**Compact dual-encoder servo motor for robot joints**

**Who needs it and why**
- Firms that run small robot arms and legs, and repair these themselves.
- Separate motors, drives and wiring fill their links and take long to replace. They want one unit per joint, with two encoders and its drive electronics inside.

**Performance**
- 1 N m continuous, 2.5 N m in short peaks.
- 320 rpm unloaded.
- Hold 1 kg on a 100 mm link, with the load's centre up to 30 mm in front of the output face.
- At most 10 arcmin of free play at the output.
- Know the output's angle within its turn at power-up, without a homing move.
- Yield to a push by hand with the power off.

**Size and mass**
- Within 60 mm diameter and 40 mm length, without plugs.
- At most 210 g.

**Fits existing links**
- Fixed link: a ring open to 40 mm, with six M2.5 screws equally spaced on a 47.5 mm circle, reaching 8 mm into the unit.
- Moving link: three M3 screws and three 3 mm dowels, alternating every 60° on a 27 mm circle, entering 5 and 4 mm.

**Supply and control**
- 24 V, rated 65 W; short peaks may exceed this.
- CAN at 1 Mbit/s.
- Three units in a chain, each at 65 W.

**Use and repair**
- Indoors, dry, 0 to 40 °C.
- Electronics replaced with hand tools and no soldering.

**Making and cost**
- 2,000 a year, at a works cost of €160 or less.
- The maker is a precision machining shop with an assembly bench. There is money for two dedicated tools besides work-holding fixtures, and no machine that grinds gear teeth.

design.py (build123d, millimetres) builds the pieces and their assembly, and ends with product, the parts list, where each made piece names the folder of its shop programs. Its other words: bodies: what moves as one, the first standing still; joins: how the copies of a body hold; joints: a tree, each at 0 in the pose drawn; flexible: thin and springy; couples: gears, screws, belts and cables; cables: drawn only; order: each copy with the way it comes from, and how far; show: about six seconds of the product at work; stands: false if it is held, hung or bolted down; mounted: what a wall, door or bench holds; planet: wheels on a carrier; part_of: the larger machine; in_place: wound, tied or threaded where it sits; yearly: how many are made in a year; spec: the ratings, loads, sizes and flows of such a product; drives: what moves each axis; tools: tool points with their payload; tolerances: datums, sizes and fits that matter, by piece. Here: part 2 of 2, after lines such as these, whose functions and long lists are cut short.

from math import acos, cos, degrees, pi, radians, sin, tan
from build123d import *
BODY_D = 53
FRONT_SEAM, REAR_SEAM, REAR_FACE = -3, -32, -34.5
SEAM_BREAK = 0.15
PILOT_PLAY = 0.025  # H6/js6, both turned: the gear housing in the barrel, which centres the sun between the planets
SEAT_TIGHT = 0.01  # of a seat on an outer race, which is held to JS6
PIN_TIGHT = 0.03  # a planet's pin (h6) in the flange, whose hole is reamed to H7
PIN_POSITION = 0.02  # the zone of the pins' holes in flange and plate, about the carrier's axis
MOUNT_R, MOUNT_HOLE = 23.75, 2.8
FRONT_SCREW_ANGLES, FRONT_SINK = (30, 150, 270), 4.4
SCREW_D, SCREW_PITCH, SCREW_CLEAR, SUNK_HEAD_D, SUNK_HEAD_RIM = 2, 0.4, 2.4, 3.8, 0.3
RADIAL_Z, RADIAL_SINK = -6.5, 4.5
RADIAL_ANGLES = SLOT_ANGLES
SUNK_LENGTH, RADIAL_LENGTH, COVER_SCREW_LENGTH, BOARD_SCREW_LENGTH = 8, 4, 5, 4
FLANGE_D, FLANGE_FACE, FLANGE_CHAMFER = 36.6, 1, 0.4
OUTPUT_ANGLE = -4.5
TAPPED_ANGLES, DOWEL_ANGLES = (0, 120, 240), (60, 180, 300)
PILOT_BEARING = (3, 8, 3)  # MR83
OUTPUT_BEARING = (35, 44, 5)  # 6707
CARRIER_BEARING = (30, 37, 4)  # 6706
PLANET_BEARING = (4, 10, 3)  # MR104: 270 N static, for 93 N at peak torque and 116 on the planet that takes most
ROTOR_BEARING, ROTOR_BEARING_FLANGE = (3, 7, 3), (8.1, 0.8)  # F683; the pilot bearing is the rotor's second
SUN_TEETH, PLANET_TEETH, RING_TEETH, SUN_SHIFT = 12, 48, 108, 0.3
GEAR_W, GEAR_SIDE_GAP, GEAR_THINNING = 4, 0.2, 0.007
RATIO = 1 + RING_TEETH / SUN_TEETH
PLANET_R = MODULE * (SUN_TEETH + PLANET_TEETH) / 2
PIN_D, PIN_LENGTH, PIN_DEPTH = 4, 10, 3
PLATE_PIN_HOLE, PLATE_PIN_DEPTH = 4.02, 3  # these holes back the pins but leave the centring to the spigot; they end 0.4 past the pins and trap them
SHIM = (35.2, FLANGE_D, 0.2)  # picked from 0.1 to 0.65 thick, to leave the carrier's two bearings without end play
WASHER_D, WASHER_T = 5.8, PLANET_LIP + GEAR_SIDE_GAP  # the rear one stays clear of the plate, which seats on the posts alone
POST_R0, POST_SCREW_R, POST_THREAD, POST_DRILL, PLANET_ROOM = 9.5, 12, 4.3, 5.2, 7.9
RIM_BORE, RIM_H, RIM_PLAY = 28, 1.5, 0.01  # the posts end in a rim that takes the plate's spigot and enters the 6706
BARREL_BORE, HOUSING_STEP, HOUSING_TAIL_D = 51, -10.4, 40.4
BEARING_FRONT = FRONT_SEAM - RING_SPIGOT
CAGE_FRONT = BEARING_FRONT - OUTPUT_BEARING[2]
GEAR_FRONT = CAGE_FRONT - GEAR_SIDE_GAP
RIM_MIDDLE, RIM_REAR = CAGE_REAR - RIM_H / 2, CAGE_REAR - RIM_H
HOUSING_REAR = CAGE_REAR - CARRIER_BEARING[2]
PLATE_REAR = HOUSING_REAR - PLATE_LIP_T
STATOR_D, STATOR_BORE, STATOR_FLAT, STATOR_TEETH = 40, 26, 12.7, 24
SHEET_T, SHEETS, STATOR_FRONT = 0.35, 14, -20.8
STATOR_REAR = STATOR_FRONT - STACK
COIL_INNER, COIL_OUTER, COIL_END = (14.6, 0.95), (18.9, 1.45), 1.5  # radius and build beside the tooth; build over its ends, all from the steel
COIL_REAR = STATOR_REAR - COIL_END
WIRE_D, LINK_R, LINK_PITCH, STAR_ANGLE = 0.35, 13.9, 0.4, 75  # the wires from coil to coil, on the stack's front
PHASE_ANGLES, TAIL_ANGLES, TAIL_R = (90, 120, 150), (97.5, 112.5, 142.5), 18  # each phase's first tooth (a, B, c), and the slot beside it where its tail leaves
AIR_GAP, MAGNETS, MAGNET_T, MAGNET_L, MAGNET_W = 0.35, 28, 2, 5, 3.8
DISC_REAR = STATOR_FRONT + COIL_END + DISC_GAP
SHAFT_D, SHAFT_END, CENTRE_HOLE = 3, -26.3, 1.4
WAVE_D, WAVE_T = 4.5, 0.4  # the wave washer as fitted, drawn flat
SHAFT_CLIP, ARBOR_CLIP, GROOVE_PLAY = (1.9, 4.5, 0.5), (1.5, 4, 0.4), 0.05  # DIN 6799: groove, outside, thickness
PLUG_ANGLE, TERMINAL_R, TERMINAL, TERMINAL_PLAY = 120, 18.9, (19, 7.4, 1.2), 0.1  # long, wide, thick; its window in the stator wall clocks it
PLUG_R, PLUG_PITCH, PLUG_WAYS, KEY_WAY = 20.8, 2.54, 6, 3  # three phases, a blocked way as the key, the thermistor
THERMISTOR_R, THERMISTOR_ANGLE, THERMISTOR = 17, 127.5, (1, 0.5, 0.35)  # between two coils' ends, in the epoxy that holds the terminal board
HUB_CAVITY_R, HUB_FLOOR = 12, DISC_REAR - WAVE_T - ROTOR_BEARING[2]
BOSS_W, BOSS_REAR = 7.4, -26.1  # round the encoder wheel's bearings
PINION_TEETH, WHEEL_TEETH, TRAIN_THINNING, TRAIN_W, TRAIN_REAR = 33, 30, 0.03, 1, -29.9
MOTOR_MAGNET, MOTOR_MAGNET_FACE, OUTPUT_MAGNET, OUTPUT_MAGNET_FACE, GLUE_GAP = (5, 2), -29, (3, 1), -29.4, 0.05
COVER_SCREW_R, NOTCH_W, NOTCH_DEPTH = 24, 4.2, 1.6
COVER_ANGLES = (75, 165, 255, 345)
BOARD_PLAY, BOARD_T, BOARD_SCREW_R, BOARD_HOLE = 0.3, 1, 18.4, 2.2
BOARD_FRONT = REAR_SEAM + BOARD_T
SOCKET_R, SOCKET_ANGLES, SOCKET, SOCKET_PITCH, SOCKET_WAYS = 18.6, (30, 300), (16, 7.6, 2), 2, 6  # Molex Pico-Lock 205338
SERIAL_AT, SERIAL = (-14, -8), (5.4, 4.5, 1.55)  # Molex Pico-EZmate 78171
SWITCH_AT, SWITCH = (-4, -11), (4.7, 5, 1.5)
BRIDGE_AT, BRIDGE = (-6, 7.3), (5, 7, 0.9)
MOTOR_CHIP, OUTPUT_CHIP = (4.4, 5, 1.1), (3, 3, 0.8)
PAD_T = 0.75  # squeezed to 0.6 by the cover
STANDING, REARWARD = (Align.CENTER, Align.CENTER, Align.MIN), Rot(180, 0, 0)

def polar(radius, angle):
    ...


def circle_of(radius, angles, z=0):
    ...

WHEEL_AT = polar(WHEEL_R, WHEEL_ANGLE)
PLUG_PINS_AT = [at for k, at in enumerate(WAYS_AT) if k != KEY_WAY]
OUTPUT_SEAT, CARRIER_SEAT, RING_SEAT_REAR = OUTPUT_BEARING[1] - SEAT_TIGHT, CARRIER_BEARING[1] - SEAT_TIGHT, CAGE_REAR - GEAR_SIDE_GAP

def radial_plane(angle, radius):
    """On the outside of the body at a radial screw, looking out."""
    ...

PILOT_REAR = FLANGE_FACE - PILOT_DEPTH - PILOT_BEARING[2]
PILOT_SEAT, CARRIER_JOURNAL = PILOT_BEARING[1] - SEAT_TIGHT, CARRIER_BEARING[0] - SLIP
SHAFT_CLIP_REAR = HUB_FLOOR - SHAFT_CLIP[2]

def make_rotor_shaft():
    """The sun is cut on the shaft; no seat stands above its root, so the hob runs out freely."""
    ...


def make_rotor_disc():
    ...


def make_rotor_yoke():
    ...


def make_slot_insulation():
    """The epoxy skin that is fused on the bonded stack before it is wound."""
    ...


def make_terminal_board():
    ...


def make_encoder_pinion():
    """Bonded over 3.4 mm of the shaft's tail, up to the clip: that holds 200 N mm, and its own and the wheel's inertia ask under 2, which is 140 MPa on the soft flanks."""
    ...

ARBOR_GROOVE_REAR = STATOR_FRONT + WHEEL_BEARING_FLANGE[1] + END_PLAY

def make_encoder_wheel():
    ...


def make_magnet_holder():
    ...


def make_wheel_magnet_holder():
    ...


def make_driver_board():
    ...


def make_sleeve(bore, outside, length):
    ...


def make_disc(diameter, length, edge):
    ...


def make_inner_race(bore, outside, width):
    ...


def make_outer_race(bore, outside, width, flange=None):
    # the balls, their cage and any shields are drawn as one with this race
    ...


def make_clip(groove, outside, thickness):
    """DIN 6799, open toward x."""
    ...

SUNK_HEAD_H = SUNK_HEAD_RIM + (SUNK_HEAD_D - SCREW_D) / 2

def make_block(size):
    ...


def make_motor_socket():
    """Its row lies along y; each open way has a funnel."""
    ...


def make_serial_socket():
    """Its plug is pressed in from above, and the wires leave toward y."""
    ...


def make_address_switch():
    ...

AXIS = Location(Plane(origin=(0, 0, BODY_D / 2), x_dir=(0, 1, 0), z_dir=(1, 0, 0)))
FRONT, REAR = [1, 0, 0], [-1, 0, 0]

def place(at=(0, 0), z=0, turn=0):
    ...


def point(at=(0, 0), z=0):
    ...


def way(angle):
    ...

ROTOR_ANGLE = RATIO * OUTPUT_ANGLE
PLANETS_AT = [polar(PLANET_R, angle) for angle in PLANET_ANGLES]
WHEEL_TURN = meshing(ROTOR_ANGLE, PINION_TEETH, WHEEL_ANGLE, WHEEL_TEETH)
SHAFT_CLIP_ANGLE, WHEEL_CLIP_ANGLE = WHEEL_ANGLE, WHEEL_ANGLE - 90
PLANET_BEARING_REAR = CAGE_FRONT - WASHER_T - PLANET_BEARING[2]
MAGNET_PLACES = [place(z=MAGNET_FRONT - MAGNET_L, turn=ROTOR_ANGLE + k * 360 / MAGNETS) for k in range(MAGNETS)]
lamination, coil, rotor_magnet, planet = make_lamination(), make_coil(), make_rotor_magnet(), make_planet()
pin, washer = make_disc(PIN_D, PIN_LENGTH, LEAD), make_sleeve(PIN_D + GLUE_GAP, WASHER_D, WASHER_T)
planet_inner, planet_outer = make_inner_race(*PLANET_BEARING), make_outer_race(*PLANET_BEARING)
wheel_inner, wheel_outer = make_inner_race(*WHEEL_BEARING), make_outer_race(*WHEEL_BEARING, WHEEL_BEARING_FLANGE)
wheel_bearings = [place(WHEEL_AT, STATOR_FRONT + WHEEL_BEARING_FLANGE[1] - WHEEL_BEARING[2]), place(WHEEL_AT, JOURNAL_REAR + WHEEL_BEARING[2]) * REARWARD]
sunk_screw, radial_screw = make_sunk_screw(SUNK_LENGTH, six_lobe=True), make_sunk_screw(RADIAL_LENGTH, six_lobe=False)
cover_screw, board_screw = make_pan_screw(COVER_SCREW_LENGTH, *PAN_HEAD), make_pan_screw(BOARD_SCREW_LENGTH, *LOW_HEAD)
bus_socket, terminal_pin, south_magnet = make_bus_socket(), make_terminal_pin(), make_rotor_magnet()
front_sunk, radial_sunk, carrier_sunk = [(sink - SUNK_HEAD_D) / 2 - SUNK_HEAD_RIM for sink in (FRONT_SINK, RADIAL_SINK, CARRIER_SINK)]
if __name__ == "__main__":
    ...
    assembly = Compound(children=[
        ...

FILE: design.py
        *[place(at, CAGE_FRONT + PIN_DEPTH - PIN_LENGTH) * pin for at in PLANETS_AT],  # Planet pin
        *[place(at, z) * washer for z in (CAGE_FRONT - WASHER_T, PLANET_BEARING_REAR - WASHER_T) for at in PLANETS_AT],  # Thrust washer
        *[place(at, PLANET_BEARING_REAR) * planet_inner for at in PLANETS_AT],  # Planet bearing inner
        *[place(at, PLANET_BEARING_REAR) * planet_outer for at in PLANETS_AT],  # Planet bearing outer
        place(z=BEARING_FRONT) * make_sleeve(*SHIM),  # Shim-1
        place(z=CAGE_FRONT) * make_inner_race(*OUTPUT_BEARING),  # Output bearing inner-1
        place(z=CAGE_FRONT) * make_outer_race(*OUTPUT_BEARING),  # Output bearing outer-1
        place(z=HOUSING_REAR) * make_inner_race(*CARRIER_BEARING),  # Carrier bearing inner-1
        place(z=HOUSING_REAR) * make_outer_race(*CARRIER_BEARING),  # Carrier bearing outer-1
        place(z=PILOT_REAR) * make_inner_race(*PILOT_BEARING),  # Pilot bearing inner-1
        place(z=PILOT_REAR) * make_outer_race(*PILOT_BEARING),  # Pilot bearing outer-1
        place(z=HUB_FLOOR) * make_inner_race(*ROTOR_BEARING),  # Rotor bearing inner-1
        place(z=HUB_FLOOR) * make_outer_race(*ROTOR_BEARING, ROTOR_BEARING_FLANGE),  # Rotor bearing outer-1
        place(turn=ROTOR_ANGLE) * make_rotor_shaft(),  # Rotor shaft-1
        place(turn=ROTOR_ANGLE) * make_rotor_disc(),  # Rotor disc-1
        AXIS * make_rotor_yoke(),  # Rotor yoke-1
        *[at * rotor_magnet for at in MAGNET_PLACES[::2]],  # Rotor magnet
        *[at * south_magnet for at in MAGNET_PLACES[1::2]],  # Rotor magnet south
        place(z=DISC_REAR - WAVE_T) * make_sleeve(SHAFT_D + 0.1, WAVE_D, WAVE_T),  # Wave washer-1
        place(z=SHAFT_CLIP_REAR, turn=SHAFT_CLIP_ANGLE) * make_clip(*SHAFT_CLIP),  # Shaft clip-1
        *[place(z=STATOR_REAR + k * SHEET_T) * lamination for k in range(SHEETS)],  # Lamination
        place(z=STATOR_REAR) * make_slot_insulation(),  # Slot insulation-1
        *[place(z=(STATOR_FRONT + STATOR_REAR) / 2, turn=k * 360 / STATOR_TEETH) * coil for k in range(STATOR_TEETH)],  # Coil
        place(z=COIL_REAR - TERMINAL[2]) * make_terminal_board(),  # Terminal board-1
        *[place(at, COIL_REAR) * terminal_pin for at in PLUG_PINS_AT],  # Terminal pin
        place(polar(THERMISTOR_R, THERMISTOR_ANGLE), COIL_REAR, THERMISTOR_ANGLE) * make_block(THERMISTOR),  # Thermistor-1
        place(turn=ROTOR_ANGLE) * make_encoder_pinion(),  # Encoder pinion-1
        AXIS * make_magnet_holder(),  # Magnet holder-1
        place(z=MOTOR_MAGNET_FACE) * make_disc(*MOTOR_MAGNET, SEAM_BREAK),  # Motor encoder magnet-1
        place(WHEEL_AT, turn=WHEEL_TURN) * make_encoder_wheel(),  # Encoder wheel-1
        place(WHEEL_AT) * make_wheel_magnet_holder(),  # Wheel magnet holder-1
        place(WHEEL_AT, OUTPUT_MAGNET_FACE) * make_disc(*OUTPUT_MAGNET, SEAM_BREAK),  # Output encoder magnet-1
        *[at * wheel_inner for at in wheel_bearings],  # Wheel bearing inner
        *[at * wheel_outer for at in wheel_bearings],  # Wheel bearing outer
        place(WHEEL_AT, ARBOR_GROOVE_REAR, WHEEL_CLIP_ANGLE) * make_clip(*ARBOR_CLIP),  # Arbor clip-1
        place(z=REAR_SEAM) * make_driver_board(),  # Driver board-1
        place(z=BOARD_FRONT) * make_block(MOTOR_CHIP),  # Motor encoder chip-1
        place(WHEEL_AT, BOARD_FRONT) * make_block(OUTPUT_CHIP),  # Output encoder chip-1
        place(polar(PLUG_R, PLUG_ANGLE), BOARD_FRONT, PLUG_ANGLE) * make_motor_socket(),  # Motor socket-1
        place(BRIDGE_AT, REAR_SEAM) * REARWARD * make_block(BRIDGE),  # Bridge chip-1
        place(BRIDGE_AT, REAR_SEAM - BRIDGE[2]) * REARWARD * make_block((*BRIDGE[:2], PAD_T)),  # Thermal pad-1
        *[place(polar(SOCKET_R, angle), REAR_SEAM, angle) * REARWARD * bus_socket for angle in SOCKET_ANGLES],  # Bus socket
        place(SERIAL_AT, REAR_SEAM) * REARWARD * make_serial_socket(),  # Serial socket-1
        place(SWITCH_AT, REAR_SEAM) * REARWARD * make_address_switch(),  # Address switch-1
        *[place(polar(MOUNT_R, angle), -front_sunk) * sunk_screw for angle in FRONT_SCREW_ANGLES],  # Front screw
        *[place(polar(POST_SCREW_R, OUTPUT_ANGLE + angle), PLATE_REAR + carrier_sunk) * REARWARD * sunk_screw for angle in DOWEL_ANGLES],  # Carrier screw
        *[AXIS * Location(radial_plane(angle, BODY_D / 2 - radial_sunk)) * radial_screw for angle in RADIAL_ANGLES],  # Radial screw
        *[place(polar(BOARD_SCREW_R, angle), REAR_SEAM) * REARWARD * board_screw for angle in COVER_ANGLES],  # Board screw
        *[place(polar(COVER_SCREW_R, angle), REAR_FACE + NOTCH_DEPTH) * REARWARD * cover_screw for angle in COVER_ANGLES],  # Cover screw
    ])


def copies(name, count):
    return [f"{name}-{k + 1}" for k in range(count)]


def made(name, material, finish, **more):
    return {name: {"folder": name.lower().replace(" ", "_"), "material": material, "finish": finish, **more}}


def bearing(name, sold_as, grams):
    return {f"{name} {race}": {"bought": sold_as, "finish": "steel", "material": "bearing steel 100Cr6", "grams": round(grams * share, 2)} for race, share in (("inner", 0.35), ("outer", 0.65))}


def races(name, k=1):
    return [f"{name} inner-{k}", f"{name} outer-{k}"]


def m2_screw(sold_as, length, finish, head=SUNK_HEAD_H):
    return {"bought": sold_as, "finish": finish, "material": "bolt steel 23MnB4",
            "threads": [{"male": True, "d": SCREW_D, "pitch": SCREW_PITCH, "from": [0, 0, -head], "to": [0, 0, -length]}]}


def fit(diameter, z, size, side=1):
    return {"at": [side * diameter / 2, 0, z], "size": size}


def pin_holes(diameter, z):
    return [{"at": list(at), "d": diameter, "size": "H7", "position": PIN_POSITION} for at in circle_of(PLANET_R, TAPPED_ANGLES, z)]


def put(names, direction, travel=25):
    return {"put": [names] if isinstance(names, str) else names, "from": direction, "travel": travel}


def clip_on(name, angle, out, slide):
    return {"put": [name], "path": [[-slide * v for v in way(angle)], [30 * v for v in out]]}


def hinge(name, on, at=(0, 0), z=0):
    return {"name": name, "type": "hinge", "on": on, "moves": name, "at": point(at, z), "axis": FRONT}


def tail(angle):
    """A phase's tail, from its slot into the terminal board."""
    at = polar(TAIL_R, angle)
    return {"d": WIRE_D, "finish": "copper", "through": [["housing", point(at, STATOR_REAR), REAR], ["housing", point(at, COIL_REAR - TERMINAL[2]), REAR]]}


def link(k, first):
    """Phase k's wire, from its first coil round the hub to the star point."""
    z, angles = STATOR_FRONT + (k + 1) * LINK_PITCH, range(first + 15, STAR_ANGLE + 360, 15)
    tangent = [["housing", point(polar(LINK_R, angle), z), way(angle + 90)] for angle in angles]
    return {"d": WIRE_D, "finish": "copper", "through": [
        ["housing", point(polar(COIL_INNER[0], first), z), way(first + 135)], *tangent, ["housing", point(polar(LINK_R, STAR_ANGLE), STATOR_FRONT + 2 * LINK_PITCH), way(STAR_ANGLE + 90)]]}


BLACK, ALLOY, HARD_ALLOY, GEAR_STEEL, BRASS = "#1d1d21 anodised aluminium", "aluminium 6061-T6", "aluminium 7075-T6", "case-hardening steel 16MnCr5", "brass C360"
RING_STEEL, CUP_STEEL = "alloy steel 42CrMo4", "free-cutting steel 11SMnPb30"
PLANETS = range(1, len(PLANETS_AT) + 1)
BOARD_FRONT_PARTS = ["Motor encoder chip-1", "Output encoder chip-1", "Motor socket-1"]
BOARD_BACK_PARTS = ["Bridge chip-1", *copies("Bus socket", 2), "Serial socket-1", "Address switch-1"]
ROTOR_MAGNETS = [name for pair in zip(copies("Rotor magnet", MAGNETS // 2), copies("Rotor magnet south", MAGNETS // 2)) for name in pair]
TERMINAL_PINS = copies("Terminal pin", len(PLUG_PINS_AT))

product = {
    "name": "Dual-encoder servo joint MG4005E-i10",
    "yearly": 2000,
    "pieces": {
        **made("Barrel", ALLOY, BLACK), **made("Front ring", ALLOY, BLACK), **made("Gear housing", ALLOY, BLACK), **made("Rear cover", ALLOY, BLACK),
        **made("Output flange", HARD_ALLOY, "aluminium"), **made("Carrier plate", HARD_ALLOY, "aluminium"),
        **made("Ring gear", RING_STEEL, "steel"), **made("Planet", GEAR_STEEL, "steel"), **made("Rotor shaft", GEAR_STEEL, "steel"),
        **made("Rotor disc", ALLOY, "aluminium"), **made("Rotor yoke", "mild steel S235", "zinc steel"), **made("Lamination", "electrical steel M270-35A", "steel"),
        **made("Encoder pinion", CUP_STEEL, "blackened steel"), **made("Encoder wheel", CUP_STEEL, "blackened steel"),
        **made("Magnet holder", BRASS, "brass"), **made("Wheel magnet holder", BRASS, "brass"),
        **made("Driver board", "FR4", "green plastic"), **made("Terminal board", "FR4", "green plastic"),
        **bearing("Output bearing", "thin-section ball bearing 6707ZZ, 35 x 44 x 5", 15),
        **bearing("Carrier bearing", "thin-section ball bearing 6706ZZ, 30 x 37 x 4", 7),
        **bearing("Pilot bearing", "ball bearing MR83ZZ, 3 x 8 x 3", 0.65),
        **bearing("Rotor bearing", "flanged ball bearing F683ZZ, 3 x 7 x 3", 0.53),
        **bearing("Planet bearing", "open ball bearing MR104, 4 x 10 x 3, radial play MC4", 0.96),  # its seat in the planet leaves about 0.007 of that play
        **bearing("Wheel bearing", "flanged ball bearing MF52ZZ, 2 x 5 x 2.5", 0.25),
        "Planet pin": {"bought": "hardened and ground dowel pin 4 h6 x 10 (ISO 8734)", "finish": "steel", "material": "bearing steel 100Cr6"},
        "Thrust washer": {"bought": "hardened thrust washer 4 x 5.8 x 0.65", "finish": "steel", "material": "spring steel"},
        "Wave washer": {"bought": "wave spring washer, bowed (two waves), 3.1 x 4.5 x 0.08, 0.65 high when free", "finish": "blackened steel", "material": "spring steel", "flexible": True},
        "Shim": {"bought": "shim ring 35.2 x 36.6 x 0.2", "finish": "steel", "material": "stainless spring steel 301"},
        "Shaft clip": {"bought": "DIN6799 1.9"},
        "Arbor clip": {"bought": "DIN6799 1.5"},
        "Slot insulation": {"bought": "insulating epoxy resin, class F, sold as powder and fused on 0.12 thick", "finish": "green plastic", "grams": 0.35},
        "Coil": {"bought": "enamelled copper winding wire 0.32 mm, 28 turns, 24 V 1.8 A", "finish": "copper", "material": "copper", "grams": 0.38},
        "Rotor magnet": {"bought": "NdFeB N35SH arc magnet 3.8 x 5 x 2, north inward, nickel plated", "finish": "nickel", "grams": 0.28},
        "Rotor magnet south": {"bought": "NdFeB N35SH arc magnet 3.8 x 5 x 2, south inward, nickel plated", "finish": "nickel", "grams": 0.28},
        "Motor encoder magnet": {"bought": "NdFeB N35H disc magnet 5 x 2, diametrically magnetised, nickel plated", "finish": "nickel", "grams": 0.29},
        "Output encoder magnet": {"bought": "NdFeB N35H disc magnet 3 x 1, diametrically magnetised, nickel plated", "finish": "nickel", "grams": 0.05},
        "Thermistor": {"bought": "NTC thermistor 10k, 0402", "finish": "black plastic", "grams": 0.001},
        "Terminal pin": {"bought": "headed solder pin 0.8 x 4.8, gold plated", "finish": "brass", "material": "brass C360"},
        "Motor socket": {"bought": "low-profile socket strip for 0.8 mm pins, 6 ways at 2.54, one blocked, 100 V 5 A", "finish": "black plastic", "grams": 0.25},
        "Motor encoder chip": {"bought": "magnetic angle sensor MT6825, 18 bit, 3.3 V", "finish": "black plastic", "grams": 0.06},
        "Output encoder chip": {"bought": "magnetic angle sensor MT6701, 14 bit, 3.3 V", "finish": "black plastic", "grams": 0.03},
        "Bridge chip": {"bought": "three-phase bridge DRV8316, 35 V 8 A peak", "finish": "black plastic", "grams": 0.1},
        "Thermal pad": {"bought": "silicone thermal pad 5 x 7 x 0.75", "finish": "light blue rubber", "material": "silicone", "grams": 0.08},
        "Bus socket": {"bought": "Molex Pico-Lock 205338-0006 socket, 6 ways, 150 V 5 A a contact", "finish": "black plastic", "grams": 0.45},
        "Serial socket": {"bought": "Molex Pico-EZmate 78171-0003 socket, 3 ways", "finish": "black plastic", "grams": 0.05},
        "Address switch": {"bought": "DIP switch CVS-04, 4 ways", "finish": "black plastic", "grams": 0.07},
        "Front screw": m2_screw("countersunk six-lobe screw M2 x 8 (ISO 14581)", SUNK_LENGTH, "blackened steel"),
        "Carrier screw": m2_screw("countersunk six-lobe screw M2 x 8 (ISO 14581)", SUNK_LENGTH, "blackened steel"),
        "Radial screw": m2_screw("countersunk cross-recess screw M2 x 4 (ISO 7046)", RADIAL_LENGTH, "zinc steel"),
        "Board screw": m2_screw("low pan head screw M2 x 4, head 3.5 x 0.8 (JCIS 10-70)", BOARD_SCREW_LENGTH, "zinc steel", head=0),
        "Cover screw": {"bought": "ISO7045 M2x5", "finish": "blackened steel"},
    },
    "bodies": {
        "housing": ["Barrel-1"],
        "output": ["Output flange-1", "Carrier plate-1", "Shim-1", "Output bearing inner-1", "Carrier bearing inner-1", "Pilot bearing outer-1", *copies("Planet pin", 3),
                   *copies("Thrust washer", 6), *copies("Planet bearing inner", 3), *copies("Carrier screw", 3)],
        "rotor": ["Rotor shaft-1", "Rotor disc-1", "Rotor yoke-1", *ROTOR_MAGNETS, "Rotor bearing inner-1", "Pilot bearing inner-1",
                  "Wave washer-1", "Shaft clip-1", "Encoder pinion-1", "Magnet holder-1", "Motor encoder magnet-1"],
        **{f"planet {k}": [f"Planet-{k}", f"Planet bearing outer-{k}"] for k in PLANETS},
        "encoder wheel": ["Encoder wheel-1", "Wheel magnet holder-1", "Output encoder magnet-1", *copies("Wheel bearing inner", 2), "Arbor clip-1"],
    },
    "joins": [
        ["Ring gear-1", "Gear housing-1", "glue"],
        *[[f"Planet bearing outer-{k}", f"Planet-{k}", "press"] for k in PLANETS],
        ["Output bearing outer-1", "Gear housing-1", "press"], ["Carrier bearing outer-1", "Gear housing-1", "press"],
        ["Pilot bearing outer-1", "Output flange-1", "press"],  # wet with retaining compound, which holds it in its open bore when the flange is warm
        *[[name, "Barrel-1", "glue"] for name in ["Rotor bearing outer-1", *copies("Wheel bearing outer", 2)]],
        *[[f"Planet pin-{k}", "Output flange-1", "press"] for k in PLANETS],
        *[[f"Planet bearing inner-{k}", f"Planet pin-{k}", "glue"] for k in PLANETS],  # a push fit with retaining compound, home on the front washer
        ["Rotor disc-1", "Rotor shaft-1", "press"], ["Encoder pinion-1", "Rotor shaft-1", "glue"],
        ["Pilot bearing inner-1", "Rotor shaft-1", "press"],  # only a push fit, so that the reducer draws off; its own balls hold the race along the axis
        *[[name, "Rotor yoke-1", "glue"] for name in ["Rotor disc-1", *ROTOR_MAGNETS]],
        *[[f"Lamination-{k}", f"Lamination-{k + 1}", "glue"] for k in range(1, SHEETS)], *[[name, "Barrel-1", "glue"] for name in copies("Lamination", SHEETS)],
        ["Slot insulation-1", "Lamination-1", "glue"], *[[name, "Slot insulation-1", "tie"] for name in copies("Coil", STATOR_TEETH)],
        *[["Terminal board-1", f"Coil-{PLUG_ANGLE * STATOR_TEETH // 360 + k}", "glue"] for k in range(3)],
        *[[name, "Terminal board-1", "solder"] for name in [*TERMINAL_PINS, "Thermistor-1"]],
        ["Magnet holder-1", "Encoder pinion-1", "glue"], ["Motor encoder magnet-1", "Magnet holder-1", "glue"],
        ["Wheel magnet holder-1", "Encoder wheel-1", "glue"], ["Output encoder magnet-1", "Wheel magnet holder-1", "glue"],
        *[[name, "Driver board-1", "solder"] for name in BOARD_FRONT_PARTS + BOARD_BACK_PARTS],
        ["Thermal pad-1", "Bridge chip-1", "glue"],  # it only clings by its tacky face, and the cover holds it
    ],
    "joints": [
        hinge("output", "housing", z=BEARING_FRONT), hinge("rotor", "housing", z=STATOR_FRONT),
        *[hinge(f"planet {k}", "output", at, GEAR_FRONT - GEAR_W / 2) for k, at in zip(PLANETS, PLANETS_AT)],
        hinge("encoder wheel", "housing", WHEEL_AT, BOSS_REAR),
    ],
    "couples": [
        *[{"follows": f"planet {k}", "drive": "output", "ratio": -RING_TEETH / PLANET_TEETH, "between": [f"Planet-{k}", "Ring gear-1"], "planet": True} for k in PLANETS],
        {"follows": "rotor", "drive": "output", "ratio": RATIO, "between": ["Rotor shaft-1", "Planet-1"], "planet": True},
        {"follows": "encoder wheel", "drive": "rotor", "ratio": -PINION_TEETH / WHEEL_TEETH, "between": ["Encoder wheel-1", "Encoder pinion-1"]},
    ],
    "drives": [{"joint": "output", "by": ["Lamination-1", "Rotor magnet-1"], "rated": 1, "peak": 2.5, "speed": 1920, "brake": False}],
    "tools": [{"on": "Output flange-1", "at": point(z=FLANGE_FACE), "payload_kg": 1}],  # the rated torque holds this on a link of 100 mm, which the user adds
    # Rails: 24 V (7.4 to 32), 1.8 A rated and 4 A at peak, from the host through either bus socket, a 5 A fuse and a transistor against reversed supply;
    #   each pole has two 5 A contacts, and the copper from socket to socket bears 8 A, which is a chain of three joints at 65 W.
    #   3.3 V, 0.15 A, from the board's step-down converter. The host's stop button cuts the 24 V, and with it the bridge.
    # Over-voltage: a flat clamp holds surges under the bridge's 40 V, and the rail's capacitors bear 50 V. From 33 V the controller shorts the winding,
    #   which then takes the braking energy (1 J warms it by 0.3 K); at 34 V the bridge stops by itself. The CAN transceiver bears 58 V on the bus.
    # Motor: three tails to the terminal board, whose pins (5 A) plug into the driver at the bridge chip (8 A peak; the motor takes 1.8 A rated, 4.6 A at peak torque).
    #   Eight coils in series make each phase of a star, wound AabBCcaABbcC twice round from the tooth at 0 degrees; the wires between them are drawn as three plain arcs
    # Thermistor: on the terminal board, by two more pins to an analogue input. Encoders: both chips stand on the driver and are read over SPI. There is no brake or fan.
    "cables": [*[tail(angle) for angle in TAIL_ANGLES], *[link(k, angle) for k, angle in enumerate(PHASE_ANGLES)]],
    "order": [
        {"put": ["Barrel-1"]},
        put(races("Rotor bearing"), FRONT), put(races("Wheel bearing", 1), FRONT), put(races("Wheel bearing", 2), REAR),
        {"group": "encoder wheel", "steps": [{"put": ["Encoder wheel-1"]}, put("Wheel magnet holder-1", REAR, 5), put("Output encoder magnet-1", REAR, 5)]},
        put("@encoder wheel", REAR), clip_on("Arbor clip-1", WHEEL_CLIP_ANGLE, FRONT, 3),
        {"group": "motor plug", "steps": [{"put": ["Terminal board-1"]}, put("Thermistor-1", FRONT, 5), put(TERMINAL_PINS, FRONT, 8)]},
        {"group": "stator", "steps": [{"put": ["Lamination-1"]}, *[put(name, FRONT, 5) for name in copies("Lamination", SHEETS)[1:]], {"put": ["Slot insulation-1"], "in_place": "poured"},
                                      {"put": copies("Coil", STATOR_TEETH)[::2], "in_place": "wound"}, {"put": copies("Coil", STATOR_TEETH)[1::2], "in_place": "wound"},
                                      put("@motor plug", REAR, 5)]},
        put("@stator", FRONT, 35),
        {"group": "rotor", "steps": [{"put": ["Rotor disc-1"]}, put("Rotor yoke-1", REAR, 10), *[put(name, REAR, 10) for name in ROTOR_MAGNETS],
                                     put("Rotor shaft-1", FRONT, 20), put("Wave washer-1", REAR, 15)]},
        put("@rotor", FRONT, 30), clip_on("Shaft clip-1", SHAFT_CLIP_ANGLE, REAR, 4.5),
        *[{"group": f"planet {k}", "steps": [{"put": [f"Planet-{k}"]}, put(races("Planet bearing", k), REAR, 6)]} for k in PLANETS],
        {"group": "carrier", "steps": [{"put": ["Output flange-1"]}, put(races("Pilot bearing"), FRONT, 8), put("Shim-1", REAR, 12), put(copies("Planet pin", 3), REAR, 12),
                                       put(copies("Thrust washer", 6)[:3], REAR, 10), *[put(f"@planet {k}", REAR, 10) for k in PLANETS], put(copies("Thrust washer", 6)[3:], REAR, 10)]},
        {"group": "reducer", "steps": [{"put": ["Gear housing-1"]}, put("Ring gear-1", FRONT, 12), put(races("Output bearing"), FRONT, 10), put("Front ring-1", FRONT, 6),
                                       put(copies("Front screw", 3), FRONT, 12), put("@carrier", FRONT, 20), put(races("Carrier bearing"), REAR, 8),
                                       put("Carrier plate-1", REAR, 8), put(copies("Carrier screw", 3), REAR, 12)]},
        put("@reducer", FRONT, 25),  # with its teeth greased for life; it is turned under a light load until the ring gear's compound has set
        *[put(name, way(angle), 8) for name, angle in zip(copies("Radial screw", 3), RADIAL_ANGLES)],
        {"group": "encoder pinion", "steps": [{"put": ["Encoder pinion-1"]}, put("Magnet holder-1", REAR, 5), put("Motor encoder magnet-1", REAR, 5)]},
        put("@encoder pinion", REAR, 12),  # with a dab of grease on its teeth
        {"group": "driver", "steps": [{"put": ["Driver board-1"]}, put(BOARD_FRONT_PARTS, FRONT, 5), put(BOARD_BACK_PARTS, REAR, 5)]},
        put("@driver", REAR, 12), put(copies("Board screw", 4), REAR, 10), put("Thermal pad-1", REAR, 8),
        put("Rear cover-1", REAR, 10), put(copies("Cover screw", 4), REAR, 10),
    ],
    "tolerances": {
        "Barrel": {"features": [fit(BARREL_BORE, RADIAL_Z, "H6")]},
        "Gear housing": {"features": [fit(BARREL_BORE - PILOT_PLAY, RADIAL_Z, "js6"), fit(OUTPUT_SEAT, RADIAL_Z, "JS6"), fit(CARRIER_SEAT, RIM_REAR, "JS6")]},
        "Output flange": {"features": [fit(PILOT_SEAT, FRONT_SEAM, "JS6"), fit(RIM_BORE, RIM_MIDDLE, "H6", -1), *pin_holes(PIN_D - PIN_TIGHT, CAGE_FRONT + PIN_DEPTH / 2)]},
        "Carrier plate": {"features": [fit(RIM_BORE - RIM_PLAY, RIM_MIDDLE, "h6"), *pin_holes(PLATE_PIN_HOLE, RIM_REAR)]},
        "Planet": {"features": [fit(PLANET_BEARING[1] - SEAT_TIGHT, GEAR_W / 2, "JS6")]},
    },
    "show": [{"move": {"output": 90}, "seconds": 1.2}, {"move": {"output": -90}, "seconds": 1.6}, {"move": {"output": 360}, "seconds": 2, "steady": True},
             {"move": {"output": 0}, "seconds": 1.4}],
    "stands": False,
    "mounted": ["Front ring-1", "Gear housing-1"],
    "part_of": "robot arm or leg",
    "spec": {"size": [FLANGE_FACE - REAR_FACE, BODY_D, BODY_D], "grams": 183, "volts": 24, "watts": 65,
             "mates": [["Output flange-1", "PCD 27"], ["Front ring-1", "PCD 47.5"]],
             "loads": [{"joint": "output", "newton_metres": 2.5}]},
}
